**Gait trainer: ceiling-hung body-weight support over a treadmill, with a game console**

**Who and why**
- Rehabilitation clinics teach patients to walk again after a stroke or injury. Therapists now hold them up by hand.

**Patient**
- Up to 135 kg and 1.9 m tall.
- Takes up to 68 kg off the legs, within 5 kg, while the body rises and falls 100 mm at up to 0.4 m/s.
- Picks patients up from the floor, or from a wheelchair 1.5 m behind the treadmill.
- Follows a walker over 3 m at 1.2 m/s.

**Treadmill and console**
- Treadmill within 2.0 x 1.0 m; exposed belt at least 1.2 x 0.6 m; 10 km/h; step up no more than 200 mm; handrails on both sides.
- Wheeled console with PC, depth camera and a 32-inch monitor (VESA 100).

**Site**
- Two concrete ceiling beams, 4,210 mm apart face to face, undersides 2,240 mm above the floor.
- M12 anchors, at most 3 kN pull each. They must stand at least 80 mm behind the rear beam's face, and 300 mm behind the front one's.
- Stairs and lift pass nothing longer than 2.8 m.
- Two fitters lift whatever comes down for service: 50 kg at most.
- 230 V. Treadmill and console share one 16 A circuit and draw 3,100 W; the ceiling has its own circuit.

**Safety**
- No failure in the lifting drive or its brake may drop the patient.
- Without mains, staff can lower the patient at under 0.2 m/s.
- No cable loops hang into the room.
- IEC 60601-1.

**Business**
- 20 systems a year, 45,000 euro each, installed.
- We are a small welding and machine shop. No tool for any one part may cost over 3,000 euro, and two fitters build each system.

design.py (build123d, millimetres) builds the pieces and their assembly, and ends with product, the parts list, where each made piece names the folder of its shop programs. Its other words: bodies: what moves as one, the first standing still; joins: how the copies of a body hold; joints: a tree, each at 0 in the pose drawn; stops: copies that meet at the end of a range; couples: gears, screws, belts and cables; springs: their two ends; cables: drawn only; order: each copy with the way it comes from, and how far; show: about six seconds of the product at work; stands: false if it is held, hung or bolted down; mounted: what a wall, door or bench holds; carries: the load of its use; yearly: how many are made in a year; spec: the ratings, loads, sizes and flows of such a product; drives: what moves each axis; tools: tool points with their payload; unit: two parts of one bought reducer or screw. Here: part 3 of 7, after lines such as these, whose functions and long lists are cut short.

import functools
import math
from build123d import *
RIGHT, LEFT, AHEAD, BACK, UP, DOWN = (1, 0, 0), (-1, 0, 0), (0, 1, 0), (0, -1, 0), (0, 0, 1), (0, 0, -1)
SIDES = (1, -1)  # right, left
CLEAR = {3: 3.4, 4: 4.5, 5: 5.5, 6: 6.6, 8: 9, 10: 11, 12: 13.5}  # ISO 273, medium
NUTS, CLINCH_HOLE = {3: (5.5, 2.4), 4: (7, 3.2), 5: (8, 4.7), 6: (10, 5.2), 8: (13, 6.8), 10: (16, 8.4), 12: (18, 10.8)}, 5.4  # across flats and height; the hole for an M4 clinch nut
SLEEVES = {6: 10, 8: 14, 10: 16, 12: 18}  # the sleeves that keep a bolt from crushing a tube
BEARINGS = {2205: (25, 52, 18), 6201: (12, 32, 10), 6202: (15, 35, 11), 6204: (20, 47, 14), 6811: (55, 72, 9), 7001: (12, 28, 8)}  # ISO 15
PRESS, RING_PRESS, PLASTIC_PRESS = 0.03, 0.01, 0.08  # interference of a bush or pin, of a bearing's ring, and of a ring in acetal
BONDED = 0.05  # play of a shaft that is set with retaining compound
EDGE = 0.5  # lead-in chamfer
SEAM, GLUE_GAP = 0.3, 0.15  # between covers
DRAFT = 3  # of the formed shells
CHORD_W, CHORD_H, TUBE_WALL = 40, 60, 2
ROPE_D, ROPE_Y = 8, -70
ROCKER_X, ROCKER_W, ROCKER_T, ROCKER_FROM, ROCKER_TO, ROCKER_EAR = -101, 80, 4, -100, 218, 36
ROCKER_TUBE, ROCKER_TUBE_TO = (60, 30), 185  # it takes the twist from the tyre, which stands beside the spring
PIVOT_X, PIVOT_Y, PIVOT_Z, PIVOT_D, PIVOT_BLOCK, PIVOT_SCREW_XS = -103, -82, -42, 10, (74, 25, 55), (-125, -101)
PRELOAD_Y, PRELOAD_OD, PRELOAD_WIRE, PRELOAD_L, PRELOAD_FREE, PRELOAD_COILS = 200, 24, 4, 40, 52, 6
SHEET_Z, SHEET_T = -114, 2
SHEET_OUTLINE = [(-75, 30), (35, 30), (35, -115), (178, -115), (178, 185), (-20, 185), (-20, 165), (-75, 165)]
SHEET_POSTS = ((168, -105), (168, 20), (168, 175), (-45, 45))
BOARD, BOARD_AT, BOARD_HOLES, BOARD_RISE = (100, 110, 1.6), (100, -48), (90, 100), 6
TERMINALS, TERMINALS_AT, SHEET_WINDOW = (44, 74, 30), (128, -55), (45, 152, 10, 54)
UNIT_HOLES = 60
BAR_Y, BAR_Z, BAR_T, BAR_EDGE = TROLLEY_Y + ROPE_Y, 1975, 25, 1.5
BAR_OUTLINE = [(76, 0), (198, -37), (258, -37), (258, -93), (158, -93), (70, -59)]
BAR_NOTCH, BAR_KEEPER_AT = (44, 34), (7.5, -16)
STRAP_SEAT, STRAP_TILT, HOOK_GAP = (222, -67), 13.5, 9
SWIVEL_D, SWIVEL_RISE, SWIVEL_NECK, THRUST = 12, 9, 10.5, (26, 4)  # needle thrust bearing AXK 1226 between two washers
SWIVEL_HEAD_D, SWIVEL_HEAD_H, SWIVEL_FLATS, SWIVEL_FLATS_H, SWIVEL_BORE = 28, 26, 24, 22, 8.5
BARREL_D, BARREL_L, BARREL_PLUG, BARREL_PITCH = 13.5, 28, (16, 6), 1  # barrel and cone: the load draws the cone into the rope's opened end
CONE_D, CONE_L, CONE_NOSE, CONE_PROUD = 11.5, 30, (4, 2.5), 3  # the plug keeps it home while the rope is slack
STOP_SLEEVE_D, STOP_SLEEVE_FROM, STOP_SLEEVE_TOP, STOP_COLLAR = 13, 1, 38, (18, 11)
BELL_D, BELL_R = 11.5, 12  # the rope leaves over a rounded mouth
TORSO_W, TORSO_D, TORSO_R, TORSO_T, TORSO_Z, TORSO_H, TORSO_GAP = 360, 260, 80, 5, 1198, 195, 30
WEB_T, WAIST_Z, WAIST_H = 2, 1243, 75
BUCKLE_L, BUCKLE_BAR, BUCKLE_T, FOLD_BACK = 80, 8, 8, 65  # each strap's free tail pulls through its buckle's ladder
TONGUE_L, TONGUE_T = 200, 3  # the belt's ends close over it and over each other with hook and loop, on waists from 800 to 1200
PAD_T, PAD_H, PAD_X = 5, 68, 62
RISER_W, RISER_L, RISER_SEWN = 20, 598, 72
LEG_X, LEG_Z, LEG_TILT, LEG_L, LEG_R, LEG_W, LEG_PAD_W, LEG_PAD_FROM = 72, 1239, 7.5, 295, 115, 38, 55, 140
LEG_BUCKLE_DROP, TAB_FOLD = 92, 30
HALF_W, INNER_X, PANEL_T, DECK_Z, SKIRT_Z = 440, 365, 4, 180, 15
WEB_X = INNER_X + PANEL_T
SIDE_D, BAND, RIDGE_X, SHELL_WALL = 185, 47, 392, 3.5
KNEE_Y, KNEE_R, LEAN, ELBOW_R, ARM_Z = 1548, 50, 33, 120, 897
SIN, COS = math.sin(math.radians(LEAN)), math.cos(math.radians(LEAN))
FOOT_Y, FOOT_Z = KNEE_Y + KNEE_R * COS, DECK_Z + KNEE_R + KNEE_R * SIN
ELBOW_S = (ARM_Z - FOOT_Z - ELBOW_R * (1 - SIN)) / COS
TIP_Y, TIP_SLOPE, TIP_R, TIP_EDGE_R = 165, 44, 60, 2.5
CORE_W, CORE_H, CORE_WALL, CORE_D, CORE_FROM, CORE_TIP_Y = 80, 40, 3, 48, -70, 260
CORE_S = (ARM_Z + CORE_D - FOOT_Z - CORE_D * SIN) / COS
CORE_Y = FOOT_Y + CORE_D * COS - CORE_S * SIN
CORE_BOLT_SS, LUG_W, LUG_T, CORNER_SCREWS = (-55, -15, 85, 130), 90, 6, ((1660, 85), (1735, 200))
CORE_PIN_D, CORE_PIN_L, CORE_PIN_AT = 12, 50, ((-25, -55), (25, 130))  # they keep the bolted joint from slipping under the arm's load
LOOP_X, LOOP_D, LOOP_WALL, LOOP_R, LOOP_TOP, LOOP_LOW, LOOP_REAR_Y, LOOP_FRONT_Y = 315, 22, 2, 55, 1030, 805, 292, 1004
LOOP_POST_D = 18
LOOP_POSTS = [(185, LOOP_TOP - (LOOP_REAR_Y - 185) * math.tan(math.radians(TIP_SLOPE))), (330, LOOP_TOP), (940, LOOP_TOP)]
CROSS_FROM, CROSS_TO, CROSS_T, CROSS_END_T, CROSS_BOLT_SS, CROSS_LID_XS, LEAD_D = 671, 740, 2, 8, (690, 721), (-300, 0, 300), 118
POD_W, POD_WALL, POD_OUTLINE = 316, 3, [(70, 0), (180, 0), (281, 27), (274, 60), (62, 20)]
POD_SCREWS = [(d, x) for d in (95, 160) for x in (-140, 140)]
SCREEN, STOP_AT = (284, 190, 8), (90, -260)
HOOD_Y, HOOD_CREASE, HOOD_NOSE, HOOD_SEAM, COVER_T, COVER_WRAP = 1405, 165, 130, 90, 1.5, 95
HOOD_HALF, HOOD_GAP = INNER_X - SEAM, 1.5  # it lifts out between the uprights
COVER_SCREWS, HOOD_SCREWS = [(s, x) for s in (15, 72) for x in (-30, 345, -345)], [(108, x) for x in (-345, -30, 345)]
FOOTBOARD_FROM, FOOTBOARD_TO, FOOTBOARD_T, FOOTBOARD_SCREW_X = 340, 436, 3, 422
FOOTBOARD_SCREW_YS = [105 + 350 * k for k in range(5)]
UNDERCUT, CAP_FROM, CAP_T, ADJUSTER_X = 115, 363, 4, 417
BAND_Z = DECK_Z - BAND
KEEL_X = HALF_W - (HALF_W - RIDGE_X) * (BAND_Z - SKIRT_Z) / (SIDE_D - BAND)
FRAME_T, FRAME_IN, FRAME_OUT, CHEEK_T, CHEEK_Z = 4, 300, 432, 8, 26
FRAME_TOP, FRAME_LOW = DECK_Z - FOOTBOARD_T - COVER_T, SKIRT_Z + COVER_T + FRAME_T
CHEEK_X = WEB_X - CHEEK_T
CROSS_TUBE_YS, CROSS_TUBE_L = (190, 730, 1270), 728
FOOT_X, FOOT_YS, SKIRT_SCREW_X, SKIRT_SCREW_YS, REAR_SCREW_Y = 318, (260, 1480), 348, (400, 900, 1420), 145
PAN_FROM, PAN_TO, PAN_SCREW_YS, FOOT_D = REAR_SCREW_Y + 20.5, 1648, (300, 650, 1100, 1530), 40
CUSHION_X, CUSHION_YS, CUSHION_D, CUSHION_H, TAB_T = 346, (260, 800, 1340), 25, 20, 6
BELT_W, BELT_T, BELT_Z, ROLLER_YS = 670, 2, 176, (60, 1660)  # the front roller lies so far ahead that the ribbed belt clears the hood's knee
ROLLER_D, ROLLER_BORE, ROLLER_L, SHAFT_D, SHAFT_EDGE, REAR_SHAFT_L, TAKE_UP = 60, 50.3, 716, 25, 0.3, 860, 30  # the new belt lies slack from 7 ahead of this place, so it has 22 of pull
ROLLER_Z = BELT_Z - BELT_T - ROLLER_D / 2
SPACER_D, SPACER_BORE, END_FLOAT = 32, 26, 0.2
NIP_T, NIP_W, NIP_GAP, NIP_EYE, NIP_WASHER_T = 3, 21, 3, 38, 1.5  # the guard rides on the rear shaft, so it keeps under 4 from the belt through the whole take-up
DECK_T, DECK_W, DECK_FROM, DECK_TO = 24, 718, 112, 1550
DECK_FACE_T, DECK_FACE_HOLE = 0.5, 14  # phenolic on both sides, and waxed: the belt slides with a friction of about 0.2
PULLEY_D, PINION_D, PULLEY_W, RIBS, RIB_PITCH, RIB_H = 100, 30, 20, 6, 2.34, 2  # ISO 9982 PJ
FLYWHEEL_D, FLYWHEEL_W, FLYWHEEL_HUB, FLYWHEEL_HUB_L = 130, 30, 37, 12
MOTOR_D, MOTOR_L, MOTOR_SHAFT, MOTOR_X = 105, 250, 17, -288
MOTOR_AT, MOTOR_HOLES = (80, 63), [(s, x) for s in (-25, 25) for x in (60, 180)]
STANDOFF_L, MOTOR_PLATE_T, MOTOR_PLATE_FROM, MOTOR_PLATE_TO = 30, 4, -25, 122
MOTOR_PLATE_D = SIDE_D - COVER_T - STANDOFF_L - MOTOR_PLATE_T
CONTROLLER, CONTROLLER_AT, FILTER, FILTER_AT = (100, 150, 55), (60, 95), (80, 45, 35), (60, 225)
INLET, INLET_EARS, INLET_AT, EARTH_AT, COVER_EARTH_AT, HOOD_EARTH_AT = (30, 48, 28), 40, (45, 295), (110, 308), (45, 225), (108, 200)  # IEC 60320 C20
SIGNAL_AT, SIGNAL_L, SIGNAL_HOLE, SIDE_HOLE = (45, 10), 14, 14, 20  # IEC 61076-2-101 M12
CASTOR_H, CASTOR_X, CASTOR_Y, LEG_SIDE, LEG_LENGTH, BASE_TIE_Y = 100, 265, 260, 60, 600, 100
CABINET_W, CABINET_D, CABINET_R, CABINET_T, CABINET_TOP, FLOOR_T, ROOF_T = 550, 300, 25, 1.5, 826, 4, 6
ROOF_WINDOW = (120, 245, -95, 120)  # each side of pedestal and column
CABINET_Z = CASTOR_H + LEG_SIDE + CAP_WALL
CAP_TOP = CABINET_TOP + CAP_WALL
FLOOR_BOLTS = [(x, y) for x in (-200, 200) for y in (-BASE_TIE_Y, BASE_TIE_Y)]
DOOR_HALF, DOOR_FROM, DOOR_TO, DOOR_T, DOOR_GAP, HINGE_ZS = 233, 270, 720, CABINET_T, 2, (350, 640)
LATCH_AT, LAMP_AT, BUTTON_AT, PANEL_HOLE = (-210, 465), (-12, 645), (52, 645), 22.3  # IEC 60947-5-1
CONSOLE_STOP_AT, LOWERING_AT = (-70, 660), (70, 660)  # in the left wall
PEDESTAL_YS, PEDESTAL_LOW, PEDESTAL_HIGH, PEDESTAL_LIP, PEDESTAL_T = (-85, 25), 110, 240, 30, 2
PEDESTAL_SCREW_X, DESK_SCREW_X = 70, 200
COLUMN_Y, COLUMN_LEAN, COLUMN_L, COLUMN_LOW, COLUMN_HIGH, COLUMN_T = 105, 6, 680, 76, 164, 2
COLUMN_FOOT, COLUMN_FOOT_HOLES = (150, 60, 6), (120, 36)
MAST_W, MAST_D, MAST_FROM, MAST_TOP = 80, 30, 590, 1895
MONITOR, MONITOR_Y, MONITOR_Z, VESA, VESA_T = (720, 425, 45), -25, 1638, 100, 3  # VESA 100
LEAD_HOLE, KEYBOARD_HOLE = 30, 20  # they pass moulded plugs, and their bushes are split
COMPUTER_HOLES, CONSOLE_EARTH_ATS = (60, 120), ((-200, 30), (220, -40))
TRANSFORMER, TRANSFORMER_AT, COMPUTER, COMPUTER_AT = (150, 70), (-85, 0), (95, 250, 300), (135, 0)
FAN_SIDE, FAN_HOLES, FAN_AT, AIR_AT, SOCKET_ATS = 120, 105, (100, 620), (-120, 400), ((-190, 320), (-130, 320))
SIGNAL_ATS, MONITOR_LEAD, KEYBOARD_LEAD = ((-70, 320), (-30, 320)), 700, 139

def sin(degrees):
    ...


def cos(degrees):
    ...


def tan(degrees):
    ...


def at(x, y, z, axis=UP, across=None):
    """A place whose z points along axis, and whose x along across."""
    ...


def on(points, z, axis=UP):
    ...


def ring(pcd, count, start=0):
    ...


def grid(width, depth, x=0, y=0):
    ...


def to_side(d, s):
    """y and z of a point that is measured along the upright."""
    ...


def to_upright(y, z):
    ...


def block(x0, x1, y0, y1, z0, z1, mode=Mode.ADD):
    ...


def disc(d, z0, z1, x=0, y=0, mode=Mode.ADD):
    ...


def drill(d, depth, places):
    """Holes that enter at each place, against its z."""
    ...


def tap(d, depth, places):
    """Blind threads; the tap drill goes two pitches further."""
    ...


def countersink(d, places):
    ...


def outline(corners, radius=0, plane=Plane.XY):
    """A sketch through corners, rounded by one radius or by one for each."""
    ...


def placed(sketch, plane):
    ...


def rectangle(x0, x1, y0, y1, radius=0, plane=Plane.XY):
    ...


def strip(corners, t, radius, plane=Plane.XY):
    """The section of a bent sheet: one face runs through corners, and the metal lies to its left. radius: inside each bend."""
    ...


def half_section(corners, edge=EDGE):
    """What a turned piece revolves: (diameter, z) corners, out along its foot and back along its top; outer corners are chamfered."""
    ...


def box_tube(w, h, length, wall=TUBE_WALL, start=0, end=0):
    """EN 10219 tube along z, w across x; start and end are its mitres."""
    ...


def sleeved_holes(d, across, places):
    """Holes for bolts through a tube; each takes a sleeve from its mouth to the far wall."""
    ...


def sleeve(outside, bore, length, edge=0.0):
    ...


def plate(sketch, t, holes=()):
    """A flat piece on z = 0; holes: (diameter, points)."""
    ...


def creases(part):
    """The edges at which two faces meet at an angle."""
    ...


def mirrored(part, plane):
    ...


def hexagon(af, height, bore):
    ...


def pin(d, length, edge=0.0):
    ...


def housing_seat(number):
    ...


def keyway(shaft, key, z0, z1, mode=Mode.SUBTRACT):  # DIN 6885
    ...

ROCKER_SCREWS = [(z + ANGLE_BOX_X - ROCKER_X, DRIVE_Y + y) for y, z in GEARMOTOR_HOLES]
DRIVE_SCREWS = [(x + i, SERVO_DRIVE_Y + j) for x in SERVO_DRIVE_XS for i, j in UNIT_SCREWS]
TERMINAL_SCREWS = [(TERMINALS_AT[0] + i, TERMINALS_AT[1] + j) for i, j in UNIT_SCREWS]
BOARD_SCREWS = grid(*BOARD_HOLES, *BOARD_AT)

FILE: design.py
def make_rocker_tube():
    w, h = ROCKER_TUBE
    with BuildPart() as tube:
        add(box_tube(w, h, ROCKER_TUBE_TO - ROCKER_FROM))
        screws = [at(x, h / 2, y - ROCKER_FROM, AHEAD) for x, y in ROCKER_SCREWS]
        drill(CLEAR[5], h, screws)
        drill(11, h / 2, screws)  # the heads go through the lower wall
    return tube.part


def make_pivot_block():
    w, d, h = PIVOT_BLOCK
    with BuildPart() as piece:
        block(-w / 2, w / 2, -d / 2, d / 2, -h, 0)
        drill(PIVOT_D, w, [at(w / 2, 0, PIVOT_Z, RIGHT)])
        drill(5, d / 2, [at(0, -d / 2, PIVOT_Z, BACK)])
        tap(6, 14, on([(x - PIVOT_X, 0) for x in PIVOT_SCREW_XS], 0))
    return piece.part


def make_rocker_spring():
    return sleeve(PRELOAD_OD, PRELOAD_OD - 2 * PRELOAD_WIRE, PRELOAD_L)


def make_electronics_tray():
    with BuildPart() as tray:
        add(plate(outline(SHEET_OUTLINE, 6), SHEET_T, [(CLEAR[5], SHEET_POSTS), (CLEAR[4], DRIVE_SCREWS + TERMINAL_SCREWS), (4.2, BOARD_SCREWS)]))
        extrude(rectangle(*SHEET_WINDOW, 6), SHEET_T, dir=UP, mode=Mode.SUBTRACT)
    return tray.part


def make_tray_post():
    with BuildPart() as post:
        add(pin(12, -SHEET_Z, EDGE))
        tap(5, 12, [at(0, 0, -SHEET_Z), at(0, 0, 0, DOWN)])
    return post.part


def make_controller_board():
    w, d, t = BOARD
    return plate(rectangle(-w / 2, w / 2, -d / 2, d / 2), t, [(3.2, grid(*BOARD_HOLES))])


# ---------------------------------------------------------------- spreader bar and harness

BAR_KEEPERS = [(side * BAR_KEEPER_AT[0], BAR_KEEPER_AT[1]) for side in SIDES]
SWIVEL_HEAD = -BAR_NOTCH[1] - THRUST[1]
SWIVEL_LOW = SWIVEL_HEAD - SWIVEL_HEAD_H
BARREL_Z, BARREL_THREAD = SWIVEL_LOW + BARREL_PLUG[1] + CONE_PROUD, BARREL_PLUG[1] + 1.5 * BARREL_PITCH
BUCKLE_FOLD = BUCKLE_L / 2 - BUCKLE_BAR - WEB_T


def bar_outline():
    x, y = STRAP_SEAT
    width, roof = BAR_NOTCH
    along, up = Vector(cos(STRAP_TILT), -sin(STRAP_TILT)), Vector(sin(STRAP_TILT), cos(STRAP_TILT))
    low, high, reach = Vector(x, y), Vector(x, y) + up * HOOK_GAP, RISER_W / 2 + 4.5
    crown, shoulder, tip, heel, knee, arch = BAR_OUTLINE
    hook = [low - along * (reach + 8), low + along * reach, high + along * reach, high - along * (reach - 3)]
    half = [crown, shoulder, *((p.X, p.Y) for p in hook), (hook[3].X + 2, tip[1]), tip, heel, knee, arch, (width / 2, arch[1]), (width / 2, -roof)]
    radii = [40, 4, 4, 4, 4, 4, 5, 27, 27, 40, 40, 3, 4]
    return outline([*half, *((-i, j) for i, j in half[::-1])], radii + radii[::-1])


def make_spreader_bar():
    with BuildPart() as bar:
        extrude(bar_outline(), BAR_T / 2, both=True)
        chamfer(bar.faces().filter_by(Axis.Z).edges(), BAR_EDGE)
        drill(SWIVEL_D + 0.3, BAR_NOTCH[1], [at(0, 0, 0, AHEAD)])
        drill(4, BAR_T, on(BAR_KEEPERS, BAR_T / 2))
    return bar.part


def swivel_blank():
    """The rope comes down its bore, and is wedged in the barrel in its head."""
    core = BARREL_PLUG[0] - BARREL_PITCH
    outside = [(SWIVEL_HEAD_D, SWIVEL_LOW), (SWIVEL_HEAD_D, SWIVEL_HEAD), (SWIVEL_D, SWIVEL_HEAD), (SWIVEL_D, SWIVEL_RISE)]
    with BuildPart() as blank:
        revolve(half_section([(core, SWIVEL_LOW), *outside, (SWIVEL_BORE, SWIVEL_RISE), (SWIVEL_BORE, BARREL_Z + BARREL_L), (BARREL_D, BARREL_Z), (core, BARREL_Z)], 0.3), Axis.Z)
    return blank.part


def make_swivel_pin():
    with BuildPart() as swivel:
        add(swivel_blank())
        drill(BARREL_PLUG[0], BARREL_THREAD, [at(0, 0, SWIVEL_LOW, DOWN)])
        add(Pos(0, 0, BAR_KEEPER_AT[1] - 2.5) * sleeve(20, SWIVEL_NECK, 5), mode=Mode.SUBTRACT)  # the keeper screws run in here
        for side in SIDES:
            block(side * SWIVEL_FLATS / 2, side * SWIVEL_HEAD_D, -SWIVEL_HEAD_D, SWIVEL_HEAD_D, SWIVEL_LOW, SWIVEL_LOW + SWIVEL_FLATS_H, Mode.SUBTRACT)
    return swivel.part


def make_rope_cone():
    nose, rise = CONE_NOSE
    with BuildPart() as cone:
        revolve(half_section([(0, 0), (CONE_D, 0), (nose, CONE_L - rise), (1, CONE_L), (0, CONE_L)], 0), Axis.Z)
    return cone.part


def make_rope_tail():
    with BuildPart() as tail:
        revolve(half_section([(0, 0), (BARREL_D, 0), (SWIVEL_BORE, BARREL_L), (ROPE_D, BARREL_L + 3), (0, BARREL_L + 3)], 0), Axis.Z)
        with Locations((0, 0, -CONE_PROUD)):
            add(make_rope_cone(), mode=Mode.SUBTRACT)
    return tail.part


def make_stop_sleeve():
    """Its collar is set on the swivel pin."""
    (collar, height), socket, flare = STOP_COLLAR, SWIVEL_D + BONDED, (BELL_D - SWIVEL_BORE) / 2
    low, top = STOP_SLEEVE_FROM, STOP_SLEEVE_TOP
    throat = top - math.sqrt(flare * (2 * BELL_R - flare))
    steps = [(SWIVEL_BORE, throat), (SWIVEL_BORE, SWIVEL_RISE), (socket, SWIVEL_RISE), (socket, low), (collar, low), (collar, low + height - 2.5), (STOP_SLEEVE_D, low + height), (STOP_SLEEVE_D, top), (BELL_D, top)]
    with BuildPart() as piece:
        with BuildSketch(Plane.XZ):
            with BuildLine():
                wall = Polyline(*((d / 2, z) for d, z in steps))
                RadiusArc(wall @ 1, wall @ 0, -BELL_R)
            make_face()
        revolve(axis=Axis.Z)
    return piece.part


def girth(start, end, grow):
    """Corners round the torso, clockwise from the front at x = start to the front (or, if end is None, the back)."""
    x, y = TORSO_W / 2 + grow, TORSO_D / 2 + grow
    return [(start, y), (x, y), (x, -y), *([(start, -y)] if end is None else [(-x, -y), (-x, y), (end, y)])]


def make_torso_belt():
    return plate(strip(girth(TORSO_GAP / 2, -TORSO_GAP / 2, -TORSO_T), TORSO_T, TORSO_R - TORSO_T), TORSO_H)


def make_belt_tongue():
    return plate(rectangle(-TONGUE_L / 2, TONGUE_L / 2, 5, TORSO_H - 5, 20), TONGUE_T)


def make_waist_strap():
    x, y = BUCKLE_FOLD, TORSO_D / 2 + BUCKLE_T + 2 * WEB_T
    corners = [(x + FOLD_BACK, y), (x, y), *girth(x, -x, 0), (-x, y), (-x - FOLD_BACK, y)]
    return plate(strip(corners, WEB_T, (2, 2, *[TORSO_R] * 4, 2, 2)), WAIST_H)


def make_chest_pad():
    return plate(strip(girth(PAD_X, None, 0), PAD_T, TORSO_R), PAD_H)


def side_buckle(width):
    x, y, slot = BUCKLE_L / 2, width / 2 + 7, BUCKLE_L / 2 - BUCKLE_BAR
    with BuildPart() as buckle:
        extrude(rectangle(-x, x, 0, BUCKLE_T, 2.5, Plane.XZ), y, both=True)
        for side in SIDES:
            block(side * (slot - 4), side * x, 6 - y, y - 6, 0, BUCKLE_T, Mode.SUBTRACT)
            extrude(rectangle(side * slot, side * x, 0, BUCKLE_T, 2.5, Plane.XZ), y - 6, both=True)
            extrude(rectangle(-12, 12, side * y - 8, side * y + 8, 6), BUCKLE_T, dir=UP, mode=Mode.SUBTRACT)
    return buckle.part


def make_riser_strap():
    x, y = TORSO_D / 2 + PAD_T, BAR_T / 2 + 2
    corners = [(-x, -RISER_L), (-x, RISER_SEWN - RISER_L), (-y, 0), (y, 0), (x, RISER_SEWN - RISER_L), (x, -RISER_L)]
    with BuildPart() as strap:
        extrude(strip(corners, WEB_T, 3), RISER_W / 2, both=True)
    return strap.part


def leg_padding(grow):
    x, y = TORSO_D / 2 + grow, -LEG_L - grow
    with BuildPart() as piece:
        extrude(strip([(x, -LEG_PAD_FROM), (x, y), (-x, y), (-x, -LEG_PAD_FROM)], PAD_T, LEG_R + grow), LEG_PAD_W / 2, both=True)
    return piece.part


def make_leg_strap():
    """It is sewn to the belt's back, and ends in its buckle in front."""
    x, out, end = TORSO_D / 2, TORSO_D / 2 + BUCKLE_T + 2 * WEB_T, -LEG_BUCKLE_DROP - BUCKLE_FOLD
    with BuildPart() as strap:
        extrude(strip([(out, end - FOLD_BACK), (out, end), (x, end), (x, -LEG_L), (-x, -LEG_L), (-x, 0)], WEB_T, (2, 2, LEG_R, LEG_R)), LEG_W / 2, both=True)
    return strap.part


def make_leg_tab():
    x, out, end = TORSO_D / 2, TORSO_D / 2 + BUCKLE_T + 2 * WEB_T, BUCKLE_FOLD - LEG_BUCKLE_DROP
    with BuildPart() as tab:
        extrude(strip([(x, 0), (x, end), (out, end), (out, end + TAB_FOLD)], WEB_T, 2), LEG_W / 2, both=True)
    return tab.part


def make_leg_pad():
    return leg_padding(WEB_T)


def make_leg_liner():
    return leg_padding(-PAD_T)

# ---------------------------------------------------------------- treadmill: frame and running gear

FOOTBOARD_SCREWS = [(FOOTBOARD_SCREW_X, y) for y in FOOTBOARD_SCREW_YS]
SKIRT_SCREWS = [(SKIRT_SCREW_X, y) for y in SKIRT_SCREW_YS]
PAN_SCREWS, FEET = [(FOOT_X, y) for y in PAN_SCREW_YS], [(side * FOOT_X, y) for side in SIDES for y in FOOT_YS]
CUSHIONS = [(side * CUSHION_X, y) for side in SIDES for y in CUSHION_YS]
CORE_BOLTS = [to_side(CORE_D, s) for s in CORE_BOLT_SS]
CORE_PINS = [to_side(CORE_D + d, s) for d, s in CORE_PIN_AT]
CHEEK_LEAD = (LEAD_D, 100)
MOTOR_BOLTS = [(MOTOR_AT[1] + s, MOTOR_X + x) for s, x in MOTOR_HOLES]
BAY_UNIT_SCREWS = [(s + i, x) for s, x in (CONTROLLER_AT, FILTER_AT) for i in (-UNIT_HOLES / 2, UNIT_HOLES / 2)]
INLET_SCREWS = [(INLET_AT[0] + side * INLET_EARS / 2, INLET_AT[1]) for side in SIDES]
BAY_HOLES = ((-UNIT_HOLES / 2, 0), (UNIT_HOLES / 2, 0))
NIP_X = ROLLER_L / 2 + NIP_WASHER_T + NIP_T
PULLEY_X, PINION_L = -ROLLER_L / 2, PULLEY_W + 3
FLYWHEEL_SCREW = at(0, FLYWHEEL_HUB / 2, PINION_L + FLYWHEEL_W + FLYWHEEL_HUB_L / 2, AHEAD)


def make_right_frame_side():
    t = FRAME_T
    with BuildPart() as frame:
        section = strip([(FRAME_OUT, FRAME_TOP), (WEB_X, FRAME_TOP), (WEB_X, FRAME_LOW), (FRAME_IN, FRAME_LOW)], t, t, Plane.XZ.offset(-CAP_T))
        extrude(section, KNEE_Y - 2 - CAP_T, dir=AHEAD)
        undercut = [(0, BAND_Z + 2), (18, BAND_Z + 2), (18, BAND_Z - 11), (UNDERCUT - 5, CHEEK_Z + 2), (UNDERCUT + 15, CHEEK_Z + 2), (UNDERCUT + 15, 0), (0, 0)]
        extrude(outline(undercut, plane=Plane.YZ), HALF_W, dir=RIGHT, mode=Mode.SUBTRACT)
        with BuildSketch(Plane.YZ.offset(WEB_X)):
            with Locations((ROLLER_YS[0], ROLLER_Z)):
                SlotCenterToCenter(TAKE_UP, SHAFT_D + 0.4)
        extrude(amount=t, mode=Mode.SUBTRACT)
        drill(4, t, on(FOOTBOARD_SCREWS, FRAME_TOP) + on([*SKIRT_SCREWS, *PAN_SCREWS, (SKIRT_SCREW_X, REAR_SCREW_Y)], FRAME_LOW))
        drill(CLEAR[10], t, on(FEET[:2], FRAME_LOW))
    return frame.part


def make_left_frame_side():
    return mirrored(make_right_frame_side(), Plane.YZ)


def make_cross_tube():
    return box_tube(CHORD_H, CHORD_W, CROSS_TUBE_L)


def make_end_cap():
    return plate(rectangle(CAP_FROM, HALF_W - COVER_T - SEAM, BAND_Z + EDGE, FRAME_TOP - SEAM, 3), CAP_T, [(CLEAR[8], [(ADJUSTER_X, ROLLER_Z)])])


def make_cheek():
    gap = COVER_T + SEAM
    top, inner, outer, centre = DECK_Z - gap, KNEE_R + gap, KNEE_R + SIDE_D - gap, DECK_Z + KNEE_R
    toe = (KNEE_Y + math.sqrt(outer ** 2 - (centre - CHEEK_Z) ** 2), CHEEK_Z)
    with BuildPart() as cheek:
        with BuildSketch():
            with BuildLine():
                Polyline(toe, (HOOD_Y, CHEEK_Z), (HOOD_Y, top), (KNEE_Y, top))
                RadiusArc((KNEE_Y, top), to_side(gap, 0), -inner)
                FilletPolyline(to_side(gap, 0), to_side(gap, HOOD_CREASE - 2.5), to_side(SIDE_D - gap, HOOD_NOSE - 2), to_side(SIDE_D - gap, 0), radius=6)
                RadiusArc(to_side(SIDE_D - gap, 0), toe, outer)
            make_face()
        extrude(amount=CHEEK_T, dir=UP)
        drill(8, CHEEK_T, on(CORE_BOLTS, CHEEK_T))
        drill(CORE_PIN_D, CHEEK_T, on(CORE_PINS, CHEEK_T))
        drill(CLEAR[12], CHEEK_T, on([(ROLLER_YS[1], ROLLER_Z)], CHEEK_T))
        drill(CLEAR[4], CHEEK_T, on(CORNER_SCREWS, CHEEK_T))
        drill(SIDE_HOLE, CHEEK_T, on([to_side(*CHEEK_LEAD)], CHEEK_T))
    return cheek.part


def make_cushion_tab():
    return plate(rectangle(-10, WEB_X - CUSHION_X, -20, 20, (5, 0, 0, 5)), TAB_T, [(6, [(0, 0)])])


def make_belt_guide():
    return plate(rectangle(-20, 20, 0, ROLLER_Z - ROLLER_D / 2 + 8 - FRAME_LOW - CHORD_W, (0, 0, 8, 8)), FRAME_T)


def make_motor_plate():
    d, t = MOTOR_PLATE_D + MOTOR_PLATE_T, MOTOR_PLATE_T
    with BuildPart() as piece:
        extrude(strip([(d - 32, MOTOR_PLATE_FROM), (d, MOTOR_PLATE_FROM), (d, MOTOR_PLATE_TO)], t, t), CHEEK_X, both=True)
        with BuildSketch(Plane.YZ.offset(MOTOR_PLATE_D)):
            with Locations(*MOTOR_BOLTS):
                SlotCenterToCenter(12, CLEAR[8])  # the belt is tensioned here
            with Locations(INLET_AT):
                RectangleRounded(INLET[0] + 14, INLET[1] + 14, 5)
        extrude(amount=t, mode=Mode.SUBTRACT)
        drill(4, t, [at(d, s, x, RIGHT) for s, x in [*COVER_SCREWS, *HOOD_SCREWS, EARTH_AT]])
        drill(CLEAR[4], t, [at(d, s, x, RIGHT) for s, x in BAY_UNIT_SCREWS])
        drill(SIGNAL_HOLE, t, [at(d, *SIGNAL_AT, RIGHT)])
    return piece.part


def make_standoff():
    with BuildPart() as standoff:
        extrude(outline(ring(7 / cos(30), 6)), STANDOFF_L, dir=UP)
        disc(4, -6, 0)
        drill(4, 10, [at(0, 0, STANDOFF_L)])
    return standoff.part


def make_levelling_foot():
    with BuildPart() as foot:
        revolve(half_section([(0, 0), (FOOT_D, 0), (FOOT_D, 6), (20, 11), (10, 11), (10, 42), (0, 42)], 0), Axis.Z)
    return foot.part


def make_cushion():
    with BuildPart() as cushion:
        disc(CUSHION_D, 0, CUSHION_H)
        disc(6, -10, 0)
        drill(6, 8, [at(0, 0, CUSHION_H)])
    return cushion.part


def deck_outline():
    return rectangle(-DECK_W / 2, DECK_W / 2, DECK_FROM, DECK_TO, 10)


def make_deck():
    with BuildPart() as deck:
        extrude(deck_outline(), DECK_T, dir=UP)
        drill(CLEAR[6], DECK_T, on(CUSHIONS, DECK_T))
        countersink(6, on(CUSHIONS, DECK_T))
    return deck.part


def make_deck_face():
    return plate(deck_outline(), DECK_FACE_T, [(DECK_FACE_HOLE, CUSHIONS)])


def make_roller():
    half, bore, seat, width = ROLLER_L / 2, ROLLER_BORE, housing_seat(2205), BEARINGS[2205][2]
    with BuildPart() as roller:
        revolve(half_section([(seat, -half), (ROLLER_D, -half), (ROLLER_D, half), (seat, half), (seat, half - width), (bore, half - width), (bore, width - half), (seat, width - half)]), Axis.Z)
    return roller.part


def make_front_shaft():
    with BuildPart() as shaft:
        disc(SHAFT_D + RING_PRESS, -CHEEK_X, CHEEK_X)
        chamfer(shaft.edges().filter_by(GeomType.CIRCLE), SHAFT_EDGE)
        tap(12, 25, [at(0, 0, CHEEK_X), at(0, 0, -CHEEK_X, DOWN)])
    return shaft.part


def make_rear_shaft():
    with BuildPart() as shaft:
        disc(SHAFT_D, -REAR_SHAFT_L / 2, REAR_SHAFT_L / 2)
        chamfer(shaft.edges().filter_by(GeomType.CIRCLE), SHAFT_EDGE)
        drill(8, SHAFT_D, [at(SHAFT_D / 2, 0, side * ADJUSTER_X, RIGHT) for side in SIDES])
    return shaft.part


def make_front_spacer():
    return sleeve(SPACER_D, SPACER_BORE, CHEEK_X - ROLLER_L / 2 - END_FLOAT)


def make_rear_spacer():
    return sleeve(SPACER_D, SPACER_BORE, WEB_X - NIP_X - END_FLOAT)


def make_nip_washer():
    return sleeve(SPACER_D, SHAFT_D + 0.4, NIP_WASHER_T)


def make_nip_guard():
    """It is drawn about the rear shaft. Its strip lies on the rear cover's lip, and its ears end just under the footboards."""
    t, eye, front = NIP_T, NIP_EYE / 2, -ROLLER_D / 2 - BELT_T - NIP_GAP
    rear, low, top = front - NIP_W, BAND_Z - ROLLER_Z, DECK_Z - FOOTBOARD_T - EDGE - ROLLER_Z
    neck = low + 4 * t
    ear = outline([(rear, neck), (-eye, neck), (-eye, -eye), (eye, -eye), (eye, top), (rear, top)], (0, 3, eye - 4, eye - 4, eye - 4, 3))
    with BuildPart() as guard:
        extrude(strip([(-NIP_X, neck), (-NIP_X, low), (NIP_X, low), (NIP_X, neck)], t, t, Plane.XZ.offset(-rear)), NIP_W, dir=AHEAD)
        for x in (-NIP_X, NIP_X - t):
            extrude(placed(ear, Plane.YZ.offset(x)), t, dir=RIGHT)
        drill(SHAFT_D + 0.4, 2 * NIP_X, [at(NIP_X, 0, 0, RIGHT)])
    return guard.part


def rib_grooves(d):
    """The vees of a multi-ribbed pulley that starts at z = 0."""
    for k in range(RIBS):
        z, mouth = PULLEY_W / 2 + (k - (RIBS - 1) / 2) * RIB_PITCH, 0.2 + (RIB_H + 0.1) * tan(20)
        revolve(outline([(d / 2 - RIB_H, z - 0.2), (d / 2 + 0.1, z - mouth), (d / 2 + 0.1, z + mouth), (d / 2 - RIB_H, z + 0.2)], plane=Plane.XZ), Axis.Z, mode=Mode.SUBTRACT)


def make_roller_pulley():
    with BuildPart() as pulley:
        add(sleeve(PULLEY_D, ROLLER_D + BONDED, PULLEY_W, EDGE))
        rib_grooves(PULLEY_D)
    return pulley.part


def make_flywheel():
    back = PINION_L + FLYWHEEL_W
    top = back + FLYWHEEL_HUB_L
    steps = [(MOTOR_SHAFT, 0), (PINION_D, 0), (PINION_D, PINION_L), (FLYWHEEL_D, PINION_L), (FLYWHEEL_D, back), (FLYWHEEL_HUB, back), (FLYWHEEL_HUB, top), (MOTOR_SHAFT, top)]
    with BuildPart() as flywheel:
        revolve(half_section(steps), Axis.Z)
        rib_grooves(PINION_D)
        keyway(MOTOR_SHAFT, 5, 0, top)
        drill(6, FLYWHEEL_HUB / 2, [FLYWHEEL_SCREW])
    return flywheel.part


def belt(first, second, t, width):
    """A band round two wheels (x, y, diameter)."""
    (x0, y0, d0), (x1, y1, d1) = first, second
    line = math.degrees(math.atan2(y1 - y0, x1 - x0))
    wrap = math.degrees(math.acos((d0 - d1) / 2 / math.hypot(x1 - x0, y1 - y0)))
    with BuildPart() as band:
        for grow, mode in ((t, Mode.ADD), (0, Mode.SUBTRACT)):
            a = [(x0 + (d0 / 2 + grow) * cos(line + k), y0 + (d0 / 2 + grow) * sin(line + k)) for k in (wrap, 180, -wrap)]
            b = [(x1 + (d1 / 2 + grow) * cos(line + k), y1 + (d1 / 2 + grow) * sin(line + k)) for k in (-wrap, 0, wrap)]
            with BuildSketch():
                with BuildLine():
                    ThreePointArc(*a)
                    Line(a[2], b[0])
                    ThreePointArc(*b)
                    Line(b[2], a[0])
                make_face()
            extrude(amount=width / 2, both=True, mode=mode)
    return band.part


def make_running_belt():
    return belt(*((y, ROLLER_Z, ROLLER_D) for y in ROLLER_YS), BELT_T, BELT_W)


def make_ribbed_belt():  # its ribs are left out
    return belt((ROLLER_YS[1], ROLLER_Z, PULLEY_D), (*to_side(*MOTOR_AT), PINION_D), 2, RIBS * RIB_PITCH)


def make_belt_motor():
    """Its drive end lies on z = 0, and its foot toward +x."""
    foot = MOTOR_PLATE_D - MOTOR_AT[0]
    with BuildPart() as motor:
        disc(MOTOR_D, 0, MOTOR_L)
        chamfer(motor.edges().filter_by(GeomType.CIRCLE), 4)
        disc(70, MOTOR_L, MOTOR_L + 18)  # optical speed sensor
        block(40, foot, -36, 36, 45, 195)
        drill(8, 14, [at(foot, s, x, RIGHT) for s, x in MOTOR_HOLES])
        disc(MOTOR_SHAFT + 0.1, 0, 30, mode=Mode.SUBTRACT)
    return motor.part


def mains_socket(switched):
    w, h, depth = INLET
    with BuildPart() as inlet:  # an insulating boot covers its terminals
        extrude(rectangle(-INLET_EARS / 2 - 5, INLET_EARS / 2 + 5, -h / 2 - 3, h / 2 + 3, 4), 3, dir=UP)
        block(-w / 2, w / 2, -h / 2, h / 2, -depth, 0)
        block(-12, 12, -10, 10, -14, 3, Mode.SUBTRACT)
        if switched:
            block(-10, 10, 13, 23, 3, 6)
        drill(CLEAR[3], 3, on([(side * INLET_EARS / 2, 0) for side in SIDES], 3))
    return inlet.part


def make_signal_socket():
    with BuildPart() as socket:
        add(hexagon(17, 4, 8))
        disc(12, -SIGNAL_L, 0)
    return socket.part


# ---------------------------------------------------------------- treadmill: covers of the base

def make_right_skirt():
    t, slope = COVER_T, Vector(KEEL_X - HALF_W, 0, SKIRT_Z - BAND_Z)
    corners = [(SKIRT_SCREW_X - 11, SKIRT_Z), (KEEL_X, SKIRT_Z), (HALF_W, BAND_Z), (HALF_W, FRAME_TOP + t), (WEB_X + 2 * FRAME_T, FRAME_TOP + t)]
    flank = Plane((HALF_W, 0, BAND_Z), x_dir=slope, z_dir=slope.cross(Vector(AHEAD)))
    with BuildPart() as skirt:
        extrude(strip(corners, t, t, Plane.XZ), KNEE_Y - EDGE, dir=AHEAD)
        extrude(outline([(1, 0), (slope.length, UNDERCUT), (slope.length + 9, UNDERCUT), (slope.length + 9, 0)], plane=flank), 5, both=True, mode=Mode.SUBTRACT)
        extrude(rectangle(slope.length - 4, slope.length + 40, 0, REAR_SCREW_Y + 22, plane=flank), 90, both=True, mode=Mode.SUBTRACT)
        drill(CLEAR[4], t, on(FOOTBOARD_SCREWS, FRAME_TOP + t) + on(SKIRT_SCREWS, SKIRT_Z + t))
    return skirt.part


def make_left_skirt():
    return mirrored(make_right_skirt(), Plane.YZ)


def make_rear_cover():
    t, slope = COVER_T, Vector(0, UNDERCUT, SKIRT_Z - BAND_Z)
    high, low = HALF_W - t - 2.5, KEEL_X - t - 2
    face = Plane((0, 0, BAND_Z), x_dir=RIGHT, z_dir=Vector(RIGHT).cross(slope))
    with BuildPart() as cover:
        extrude(strip([(13, BAND_Z), (0, BAND_Z), (UNDERCUT, SKIRT_Z), (REAR_SCREW_Y + 20, SKIRT_Z)], t, t, Plane.YZ), high, both=True)
        for side in SIDES:
            corners = [(side * high, 9), (side * low, slope.length - 4), (side * low, 2 * slope.length), (side * HALF_W, 2 * slope.length), (side * HALF_W, 9)]
            extrude(outline(corners, plane=face), 3, both=True, mode=Mode.SUBTRACT)
            block(side * low, side * HALF_W, UNDERCUT - 2, 2 * UNDERCUT, 0, SKIRT_Z + 5, Mode.SUBTRACT)
        drill(CLEAR[4], t, on([(side * SKIRT_SCREW_X, REAR_SCREW_Y) for side in SIDES], SKIRT_Z + t))
    return cover.part


def make_floor_pan():
    narrow, wide, notch = SKIRT_SCREW_X - 11 - EDGE, WEB_X - EDGE, FOOT_D / 2 + 2
    half = [(narrow, PAN_FROM), (narrow, KNEE_Y + 1), (wide, KNEE_Y + 1), (wide, PAN_TO)]
    screws = [(side * x, y) for side in SIDES for x, y in PAN_SCREWS]
    with BuildPart() as pan:
        add(plate(outline([*half, *((-x, y) for x, y in half[::-1])], 2), COVER_T, [(CLEAR[4], screws)]))
        with BuildSketch():
            with Locations(*[(math.copysign(FOOT_X + notch, x), y) for x, y in FEET]):
                SlotCenterToCenter(2 * notch, 2 * notch)  # it drops past the feet
            with Locations((0, (KNEE_Y + PAN_TO) / 2)):
                with GridLocations(16, 1, 25, 1):
                    SlotOverall(60, 5, rotation=90)  # the motor's air comes in here
        extrude(amount=COVER_T, mode=Mode.SUBTRACT)
    return pan.part


def make_footboard():
    corners = [(FOOTBOARD_FROM, 0), (FOOTBOARD_TO, 0), (FOOTBOARD_TO, KNEE_Y - 1), (WEB_X + EDGE, KNEE_Y - 1), (WEB_X + EDGE, HOOD_Y - HOOD_GAP), (FOOTBOARD_FROM, HOOD_Y - HOOD_GAP)]
    return plate(outline(corners, (12, 2, 1, 1, 1, 1)), FOOTBOARD_T, [(CLEAR[4], FOOTBOARD_SCREWS)])


def make_hood():
    corners = [(SIDE_D, HOOD_SEAM), (SIDE_D, HOOD_NOSE), (0, HOOD_CREASE), (0, -KNEE_R * tan((90 + LEAN) / 2)), to_upright(HOOD_Y, DECK_Z)]
    with BuildPart() as hood:
        extrude(strip(corners, COVER_T, (3, 3, KNEE_R)), HOOD_HALF, both=True)
        drill(CLEAR[4], COVER_T, [at(SIDE_D, s, x, RIGHT) for s, x in HOOD_SCREWS])
        drill(4, COVER_T, [at(SIDE_D, *HOOD_EARTH_AT, RIGHT)])
    return hood.part


def make_front_cover():
    t, radius = COVER_T, KNEE_R + SIDE_D
    reach = radius * tan(COVER_WRAP / 2)
    corners = [(SIDE_D - (reach + 10) * sin(COVER_WRAP), -reach - (reach + 10) * cos(COVER_WRAP)), (SIDE_D, -reach), (SIDE_D, HOOD_SEAM - EDGE)]
    with BuildPart() as cover:
        extrude(strip(corners, t, radius - t), WEB_X - SEAM, both=True)
        drill(CLEAR[4], t, [at(SIDE_D, s, x, RIGHT) for s, x in COVER_SCREWS])
        drill(CLEAR[3], t, [at(SIDE_D, s, x, RIGHT) for s, x in INLET_SCREWS])
        drill(4, t, [at(SIDE_D, *COVER_EARTH_AT, RIGHT)])
        drill(12.3, t, [at(SIDE_D, *SIGNAL_AT, RIGHT)])
        with BuildSketch(Plane.YZ.offset(SIDE_D)):
            with Locations(INLET_AT):
                Rectangle(INLET[0] + EDGE, INLET[1] + EDGE)
            with Locations((INLET_AT[0], MOTOR_X + MOTOR_L / 2 + 10), (INLET_AT[0], CONTROLLER_AT[1] + 15)):
                with GridLocations(1, 16, 1, 11):
                    SlotOverall(60, 5)  # vents
        extrude(amount=-t, mode=Mode.SUBTRACT)
    return cover.part


# ---------------------------------------------------------------- treadmill: uprights, arms and rails

SIDE_W = HALF_W - WEB_X
CROSS_BOLTS = [(CORE_D, s) for s in CROSS_BOLT_SS]
CROSS_LEAD = (LEAD_D, (CROSS_FROM + CROSS_TO) / 2)
POD_LEAD = (125, 60)
LID_SCREW_S = CROSS_FROM + 14


def side_section(inset, past, plane):
    """Across the side: d, and the height from its inner panel. With inset, the room inside."""
    lean, ridge = tan(DRAFT), RIDGE_X - WEB_X
    corners = [(-50 * lean, -50), (SIDE_D + 50 * lean, -50), (SIDE_D - ridge * lean, ridge), (BAND, SIDE_W), (SIDE_W * lean, SIDE_W)]
    with BuildSketch() as section:
        add(outline(corners, (0, 0, 14, 12, 7)))
        if inset:
            offset(amount=-inset)
        add(rectangle(-50, 2 * SIDE_D, -past, 2 * SIDE_W), mode=Mode.INTERSECT)
    return placed(section.sketch, plane)


def arm_outline(inset, top):
    """y and z corners of what the arm's tip leaves standing."""
    y = TIP_Y + inset
    z = ARM_Z + BAND + inset * (tan(TIP_SLOPE) - 1 / cos(TIP_SLOPE))
    return [(y, ARM_Z - 20), (y, z), (y + (top - z) / tan(TIP_SLOPE), top)]


@functools.cache
def side_room(past):
    """The room inside the shell of upright and arm; it runs past the shell's rim and its open foot."""
    lean, top = tan(DRAFT), ARM_Z + SIDE_D + 1
    with BuildPart() as room:
        with BuildLine() as path:
            upright = Line((0, -past), (0, ELBOW_S))
            elbow = JernArc(upright @ 1, upright % 1, ELBOW_R, 90 - LEAN)
            Line(elbow @ 1, to_upright(TIP_Y - 20, ARM_Z))
        sweep(side_section(SHELL_WALL, past, Plane.XZ.offset(past)), path.line)
        tips = []
        for z in (-past, SIDE_W):
            inset = SHELL_WALL / cos(DRAFT) + z * lean
            corners = [*arm_outline(inset, top - inset), (2 * KNEE_Y, top - inset), (2 * KNEE_Y, 0), (TIP_Y + inset, 0)]
            tips.append(outline([to_upright(*p) for p in corners[1:]], (15 - inset, TIP_R - inset, 0, 0, 0), Plane.XY.offset(z)))
        loft(tips, ruled=True, mode=Mode.INTERSECT)
        fillet([edge for edge in creases(room.part) if (edge @ 0.5).Z > -past / 2 and (edge @ 0.5).Y > ELBOW_S], TIP_EDGE_R)
    return room.part


def make_right_shell():
    with BuildPart() as shell:
        add(side_room(10))
        offset(amount=SHELL_WALL)
        add(side_room(10), mode=Mode.SUBTRACT)
        block(-2 * KNEE_Y, KNEE_Y, SEAM, 2 * KNEE_Y, GLUE_GAP, 2 * SIDE_W, Mode.INTERSECT)
    return shell.part


def make_left_shell():
    return mirrored(make_right_shell(), Plane.XY)


def make_inner_panel():
    top = ARM_Z + SIDE_D
    inner, outer = (to_side(d, (z - FOOT_Z - d * SIN) / COS) for d, z in ((0, ARM_Z), (SIDE_D, top)))
    corners = [(TIP_Y, ARM_Z), inner, to_side(0, HOOD_CREASE + EDGE), to_side(SIDE_D, HOOD_NOSE + EDGE), outer, *arm_outline(0, top)[:0:-1]]
    holes = [(LOOP_POST_D + EDGE, LOOP_POSTS), (SLEEVES[8] + EDGE, [to_side(*p) for p in CROSS_BOLTS]), (SIDE_HOLE, [to_side(*CROSS_LEAD)])]
    return plate(outline(corners, (SHELL_WALL, ELBOW_R, 0, 0, ELBOW_R + SIDE_D, TIP_R, 15)), PANEL_T, holes)


def corner_body(inset):
    """The knee between base and upright, about the knee's axis."""
    with BuildPart() as body:
        revolve(side_section(inset, 5 if inset else 0, Plane((0, -KNEE_R, 0), x_dir=BACK, z_dir=LEFT)), Axis.Z, 90 + LEAN)
        block(-KNEE_Y, KNEE_Y, SKIRT_Z + inset - DECK_Z - KNEE_R, KNEE_Y, -10, 2 * SIDE_W, Mode.INTERSECT)
    return body.part


def make_right_corner():
    bosses = [(y - KNEE_Y, z - DECK_Z - KNEE_R) for y, z in CORNER_SCREWS]
    with BuildPart() as room:
        add(corner_body(SHELL_WALL))
        drill(12, 2 * SIDE_W, on(bosses, 2 * SIDE_W))
    with BuildPart() as corner:
        add(corner_body(0))
        add(room.part, mode=Mode.SUBTRACT)
        drill(3.4, 16, on(bosses, 0, DOWN))
    return corner.part


def make_left_corner():
    return mirrored(make_right_corner(), Plane.XY)


def make_upright_core():
    with BuildPart() as core:
        add(box_tube(CORE_W, CORE_H, CORE_S - CORE_FROM, CORE_WALL, end=(90 - LEAN) / 2))
        sleeved_holes(8, CORE_H, [at(0, CORE_H / 2, s - CORE_FROM, AHEAD) for s in CORE_BOLT_SS + CROSS_BOLT_SS])
        drill(CORE_PIN_D, CORE_H, [at(d, CORE_H / 2, s - CORE_FROM, AHEAD) for d, s in CORE_PIN_AT])
    return core.part


def make_arm_core():
    return box_tube(CORE_W, CORE_H, CORE_Y - CORE_TIP_Y, CORE_WALL, start=-(90 - LEAN) / 2)


def make_tip_plate():
    low, high, (y, z) = ARM_Z + CORE_D - CORE_W / 2, ARM_Z + CORE_D + CORE_W / 2, LOOP_POSTS[1]
    corners = [(TIP_Y + 7, low + 3), (CORE_TIP_Y, low + 3), (CORE_TIP_Y, high), (y + 20, high), (y + 20, z + 16), (y - 35, z + 16), (TIP_Y + 7, low + 30)]
    return plate(outline(corners, (4, 0, 0, 0, 6, 10, 10)), LUG_T, [(CLEAR[8], LOOP_POSTS[:2])])


def make_rail_lug():
    return plate(rectangle(-LUG_W / 2, LUG_W / 2, ARM_Z + CORE_D + CORE_W / 2 - LOOP_TOP, 16, (0, 0, 8, 8)), LUG_T, [(CLEAR[8], [(0, 0)])])


def loop_corners():
    drop, middle = LOOP_TOP - LOOP_LOW, (LOOP_REAR_Y + LOOP_FRONT_Y) / 2
    rear = [(middle, LOOP_TOP), (LOOP_REAR_Y, LOOP_TOP), (LOOP_REAR_Y - drop / tan(TIP_SLOPE), LOOP_LOW), (middle, LOOP_LOW)]
    front = [(middle, LOOP_LOW), (LOOP_FRONT_Y + drop * tan(LEAN), LOOP_LOW), (LOOP_FRONT_Y, LOOP_TOP), (middle, LOOP_TOP)]
    return rear, front


def loop_half(corners, posts):
    with BuildPart() as half:
        with BuildLine() as path:
            FilletPolyline(*corners, radius=LOOP_R)
        with BuildSketch(Plane((*corners[0], 0), z_dir=Vector(corners[1]) - Vector(corners[0]))):
            Circle(LOOP_D / 2)
            Circle(LOOP_D / 2 - LOOP_WALL, mode=Mode.SUBTRACT)
        sweep(path=path.line)
        drill(CLEAR[6], 2 * LOOP_D, on(posts, LOOP_D))
    return half.part


def make_rear_loop():
    return loop_half(loop_corners()[0], LOOP_POSTS[:2])


def make_front_loop():
    return loop_half(loop_corners()[1], LOOP_POSTS[2:])


def make_rail_post():
    reach = WEB_X - LOOP_X
    with BuildPart() as post:
        disc(LOOP_POST_D, 8, reach)
        drill(LOOP_D, 2 * LOOP_D, [at(LOOP_D, 0, 0, RIGHT)])  # coped to the rail
        tap(8, 18, [at(0, 0, reach)])
        tap(6, 18, [at(0, 0, 8, DOWN)])
    return post.part


def make_cross_panel():
    t = CROSS_T
    with BuildPart() as panel:
        extrude(strip([(SIDE_D, CROSS_FROM), (SIDE_D, CROSS_TO), (0, CROSS_TO), (0, CROSS_FROM)], t, 3), INNER_X, both=True)
        drill(CLEAR[4], t, [at(d, CROSS_TO, x, AHEAD) for d, x in POD_SCREWS] + [at(SIDE_D, LID_SCREW_S, x, RIGHT) for x in CROSS_LID_XS])
        for hole, (d, x) in ((PANEL_HOLE, STOP_AT), (SIGNAL_HOLE, POD_LEAD)):
            drill(hole, t, [at(d, CROSS_TO, x, AHEAD)])
    return panel.part


def make_cross_panel_end():
    t = CROSS_T
    return plate(rectangle(t, SIDE_D - t, CROSS_FROM, CROSS_TO - t, (0, 0, 4, 4)), CROSS_END_T, [(8, CROSS_BOLTS), (SIDE_HOLE, [CROSS_LEAD])])


def make_cross_panel_lid():
    t = CROSS_T
    with BuildPart() as lid:
        corners = [(t + EDGE, CROSS_FROM + 24), (t + EDGE, CROSS_FROM), (SIDE_D - t, CROSS_FROM), (SIDE_D - t, CROSS_FROM + 24)]
        extrude(strip(corners, t, t), INNER_X - CROSS_END_T - 6, both=True)
        drill(CLINCH_HOLE, t, [at(SIDE_D - t, LID_SCREW_S, x, RIGHT) for x in CROSS_LID_XS])
    return lid.part


def screen_place():
    high, low = Vector(POD_OUTLINE[3]), Vector(POD_OUTLINE[4])
    slope = (high - low).normalized()
    return at(*(high + low) / 2, (-slope.Y, slope.X, 0), UP)


def make_screen_pod():
    w, h, t = SCREEN
    with BuildPart() as room:
        with BuildSketch():
            add(outline(POD_OUTLINE))
            offset(amount=-POD_WALL)
            add(rectangle(POD_OUTLINE[0][0] + 6, POD_OUTLINE[1][0] - 6, -1, 6))
        extrude(amount=POD_W / 2 - POD_WALL, both=True)
        with Locations(screen_place()):
            Box(2 * POD_W, 2 * POD_W, 2 * (t + POD_WALL), mode=Mode.SUBTRACT)
        with Locations(*[at(d, 0, x, AHEAD) for d, x in POD_SCREWS]):
            Cylinder(6, 100, mode=Mode.SUBTRACT)
    with BuildPart() as pod:
        extrude(outline(POD_OUTLINE, (0, 0, 6, 6, 6)), POD_W / 2, both=True)
        add(room.part, mode=Mode.SUBTRACT)
        with Locations(screen_place()):
            Box(w + 1, h + 1, 2 * t, mode=Mode.SUBTRACT)
            Box(w - 60, h - 40, 2 * (t + POD_WALL + 1), mode=Mode.SUBTRACT)
        drill(3.4, 13, [at(d, 0, x, BACK) for d, x in POD_SCREWS])
    return pod.part


def make_touch_screen():
    w, h, t = SCREEN
    with BuildPart() as screen:
        block(-w / 2, w / 2, -h / 2, h / 2, -t, 0)
        block(18 - w / 2, w / 2 - 18, 20 - h / 2, h / 2 - 20, -1, 0, Mode.SUBTRACT)
    return screen.part


def panel_device(head, rise, depth):
    """A 22 mm button or lamp: its collar seats on z = 0."""
    with BuildPart() as device:
        disc(head, rise / 2, rise)
        fillet(device.edges().sort_by(Axis.Z)[-1], rise / 5)
        disc(29, 0, rise / 2)
        disc(22, -depth, 0)
    return device.part


# ---------------------------------------------------------------- console

PEDESTAL_SCREWS = [(side * PEDESTAL_SCREW_X, y + PEDESTAL_LIP - 12) for y in PEDESTAL_YS for side in SIDES]
DESK_SCREWS = [(side * DESK_SCREW_X, y + PEDESTAL_LIP - 12) for y in PEDESTAL_YS for side in SIDES]
COLUMN_MID = COLUMN_Y + COLUMN_T + MAST_D / 2
COLUMN_SCREWS = grid(*COLUMN_FOOT_HOLES, 0, COLUMN_MID - 4)
COLUMN_Z = CAP_TOP + COLUMN_FOOT[2]
COMPUTER_SCREWS = [(COMPUTER_AT[0] + x, COMPUTER_AT[1] + y) for x, y in grid(*COMPUTER_HOLES)]
FAN_SCREWS = grid(FAN_HOLES, FAN_HOLES, *FAN_AT)
SOCKET_SCREWS = [(x + side * INLET_EARS / 2, z) for x, z in SOCKET_ATS for side in SIDES]
MAST_L = (MAST_TOP - COLUMN_Z - (COLUMN_T + MAST_D / 2) * sin(COLUMN_LEAN)) / cos(COLUMN_LEAN) - MAST_FROM
MAST_TOP_Y = COLUMN_Y + (COLUMN_T + MAST_D / 2) / cos(COLUMN_LEAN) - (MAST_TOP - COLUMN_Z) * tan(COLUMN_LEAN)
MONITOR_ARM_L = COLUMN_Y + COLUMN_T / cos(COLUMN_LEAN) - (MONITOR_Z - COLUMN_Z) * tan(COLUMN_LEAN) - MONITOR_Y - VESA_T


def make_console_leg():
    with BuildPart() as leg:
        add(box_tube(LEG_SIDE, LEG_SIDE, LEG_LENGTH))
        drill(CLEAR[12], TUBE_WALL, [at(0, LEG_SIDE / 2, LEG_LENGTH / 2 + side * CASTOR_Y, AHEAD) for side in SIDES])
    return leg.part


def make_console_tie():
    length = 2 * CASTOR_X - LEG_SIDE
    with BuildPart() as tie:
        add(box_tube(CHORD_H, CHORD_W, length))
        sleeved_holes(8, CHORD_W, [at(0, CHORD_W / 2, length / 2 + side * FLOOR_BOLTS[0][0], AHEAD) for side in SIDES])
    return tie.part


def make_castor_fork():
    with BuildPart() as fork:
        disc(44, -16, 0)
        disc(12, 0, 20)
        extrude(outline([(-20, -16), (20, -16), (40, 30 - CASTOR_H), (20, 26 - CASTOR_H)], (0, 0, 8, 8), Plane.XZ), 18, both=True)
        block(-30, 60, -15.5, 15.5, -CASTOR_H, -19, Mode.SUBTRACT)
        block(18, 68, -10, 10, -19, -16)  # brake pedal
        with Locations(at(28, 0, 37.5 - CASTOR_H, AHEAD)):
            Cylinder(4, 40)
    return fork.part


def make_castor_wheel():
    return sleeve(75, 8.1, 25, 4)


def cabinet_plate(t, holes):
    x, y = CABINET_W / 2 - CABINET_T, CABINET_D / 2 - CABINET_T
    return plate(rectangle(-x, x, -y, y, CABINET_R - CABINET_T), t, holes)


def make_cabinet_floor():
    return cabinet_plate(FLOOR_T, [(CLEAR[8], [*FLOOR_BOLTS, TRANSFORMER_AT]), (CLEAR[4], COMPUTER_SCREWS), (4, CONSOLE_EARTH_ATS)])

def make_cabinet_roof():
    x0, x1, y0, y1 = ROOF_WINDOW
    with BuildPart() as roof:
        add(cabinet_plate(ROOF_T, [(6, PEDESTAL_SCREWS + COLUMN_SCREWS), (LEAD_HOLE, [(0, COLUMN_MID)])]))
        for side in SIDES:
            extrude(rectangle(side * x0, side * x1, y0, y1, 20), ROOF_T, dir=UP, mode=Mode.SUBTRACT)
    return roof.part


def make_cabinet():
    x, y, t = CABINET_W / 2, CABINET_D / 2, CABINET_T
    with BuildPart() as cabinet:
        section = strip([(DOOR_HALF + DOOR_GAP, -y), (x, -y), (x, y), (-x, y), (-x, -y), (-DOOR_HALF - DOOR_GAP, -y)], t, CABINET_R - t, Plane.XY.offset(CABINET_Z))
        extrude(section, CABINET_TOP - CABINET_Z, dir=UP)
        with BuildSketch(Plane.XZ.offset(-y)):
            with Locations(FAN_AT, AIR_AT):
                with GridLocations(1, 11, 1, 8):
                    SlotOverall(86, 6)
            with Locations(*SOCKET_ATS):
                Rectangle(INLET[0] + EDGE, INLET[1] + EDGE)
        extrude(amount=t, mode=Mode.SUBTRACT)
        drill(CLEAR[4], t, [at(i, y, j, AHEAD) for i, j in FAN_SCREWS])
        drill(CLEAR[3], t, [at(i, y, j, AHEAD) for i, j in SOCKET_SCREWS])
        drill(12.3, t, [at(i, y, j, AHEAD) for i, j in SIGNAL_ATS])
        drill(PANEL_HOLE, t, [at(-x, *spot, LEFT) for spot in (CONSOLE_STOP_AT, LOWERING_AT)])
    return cabinet.part
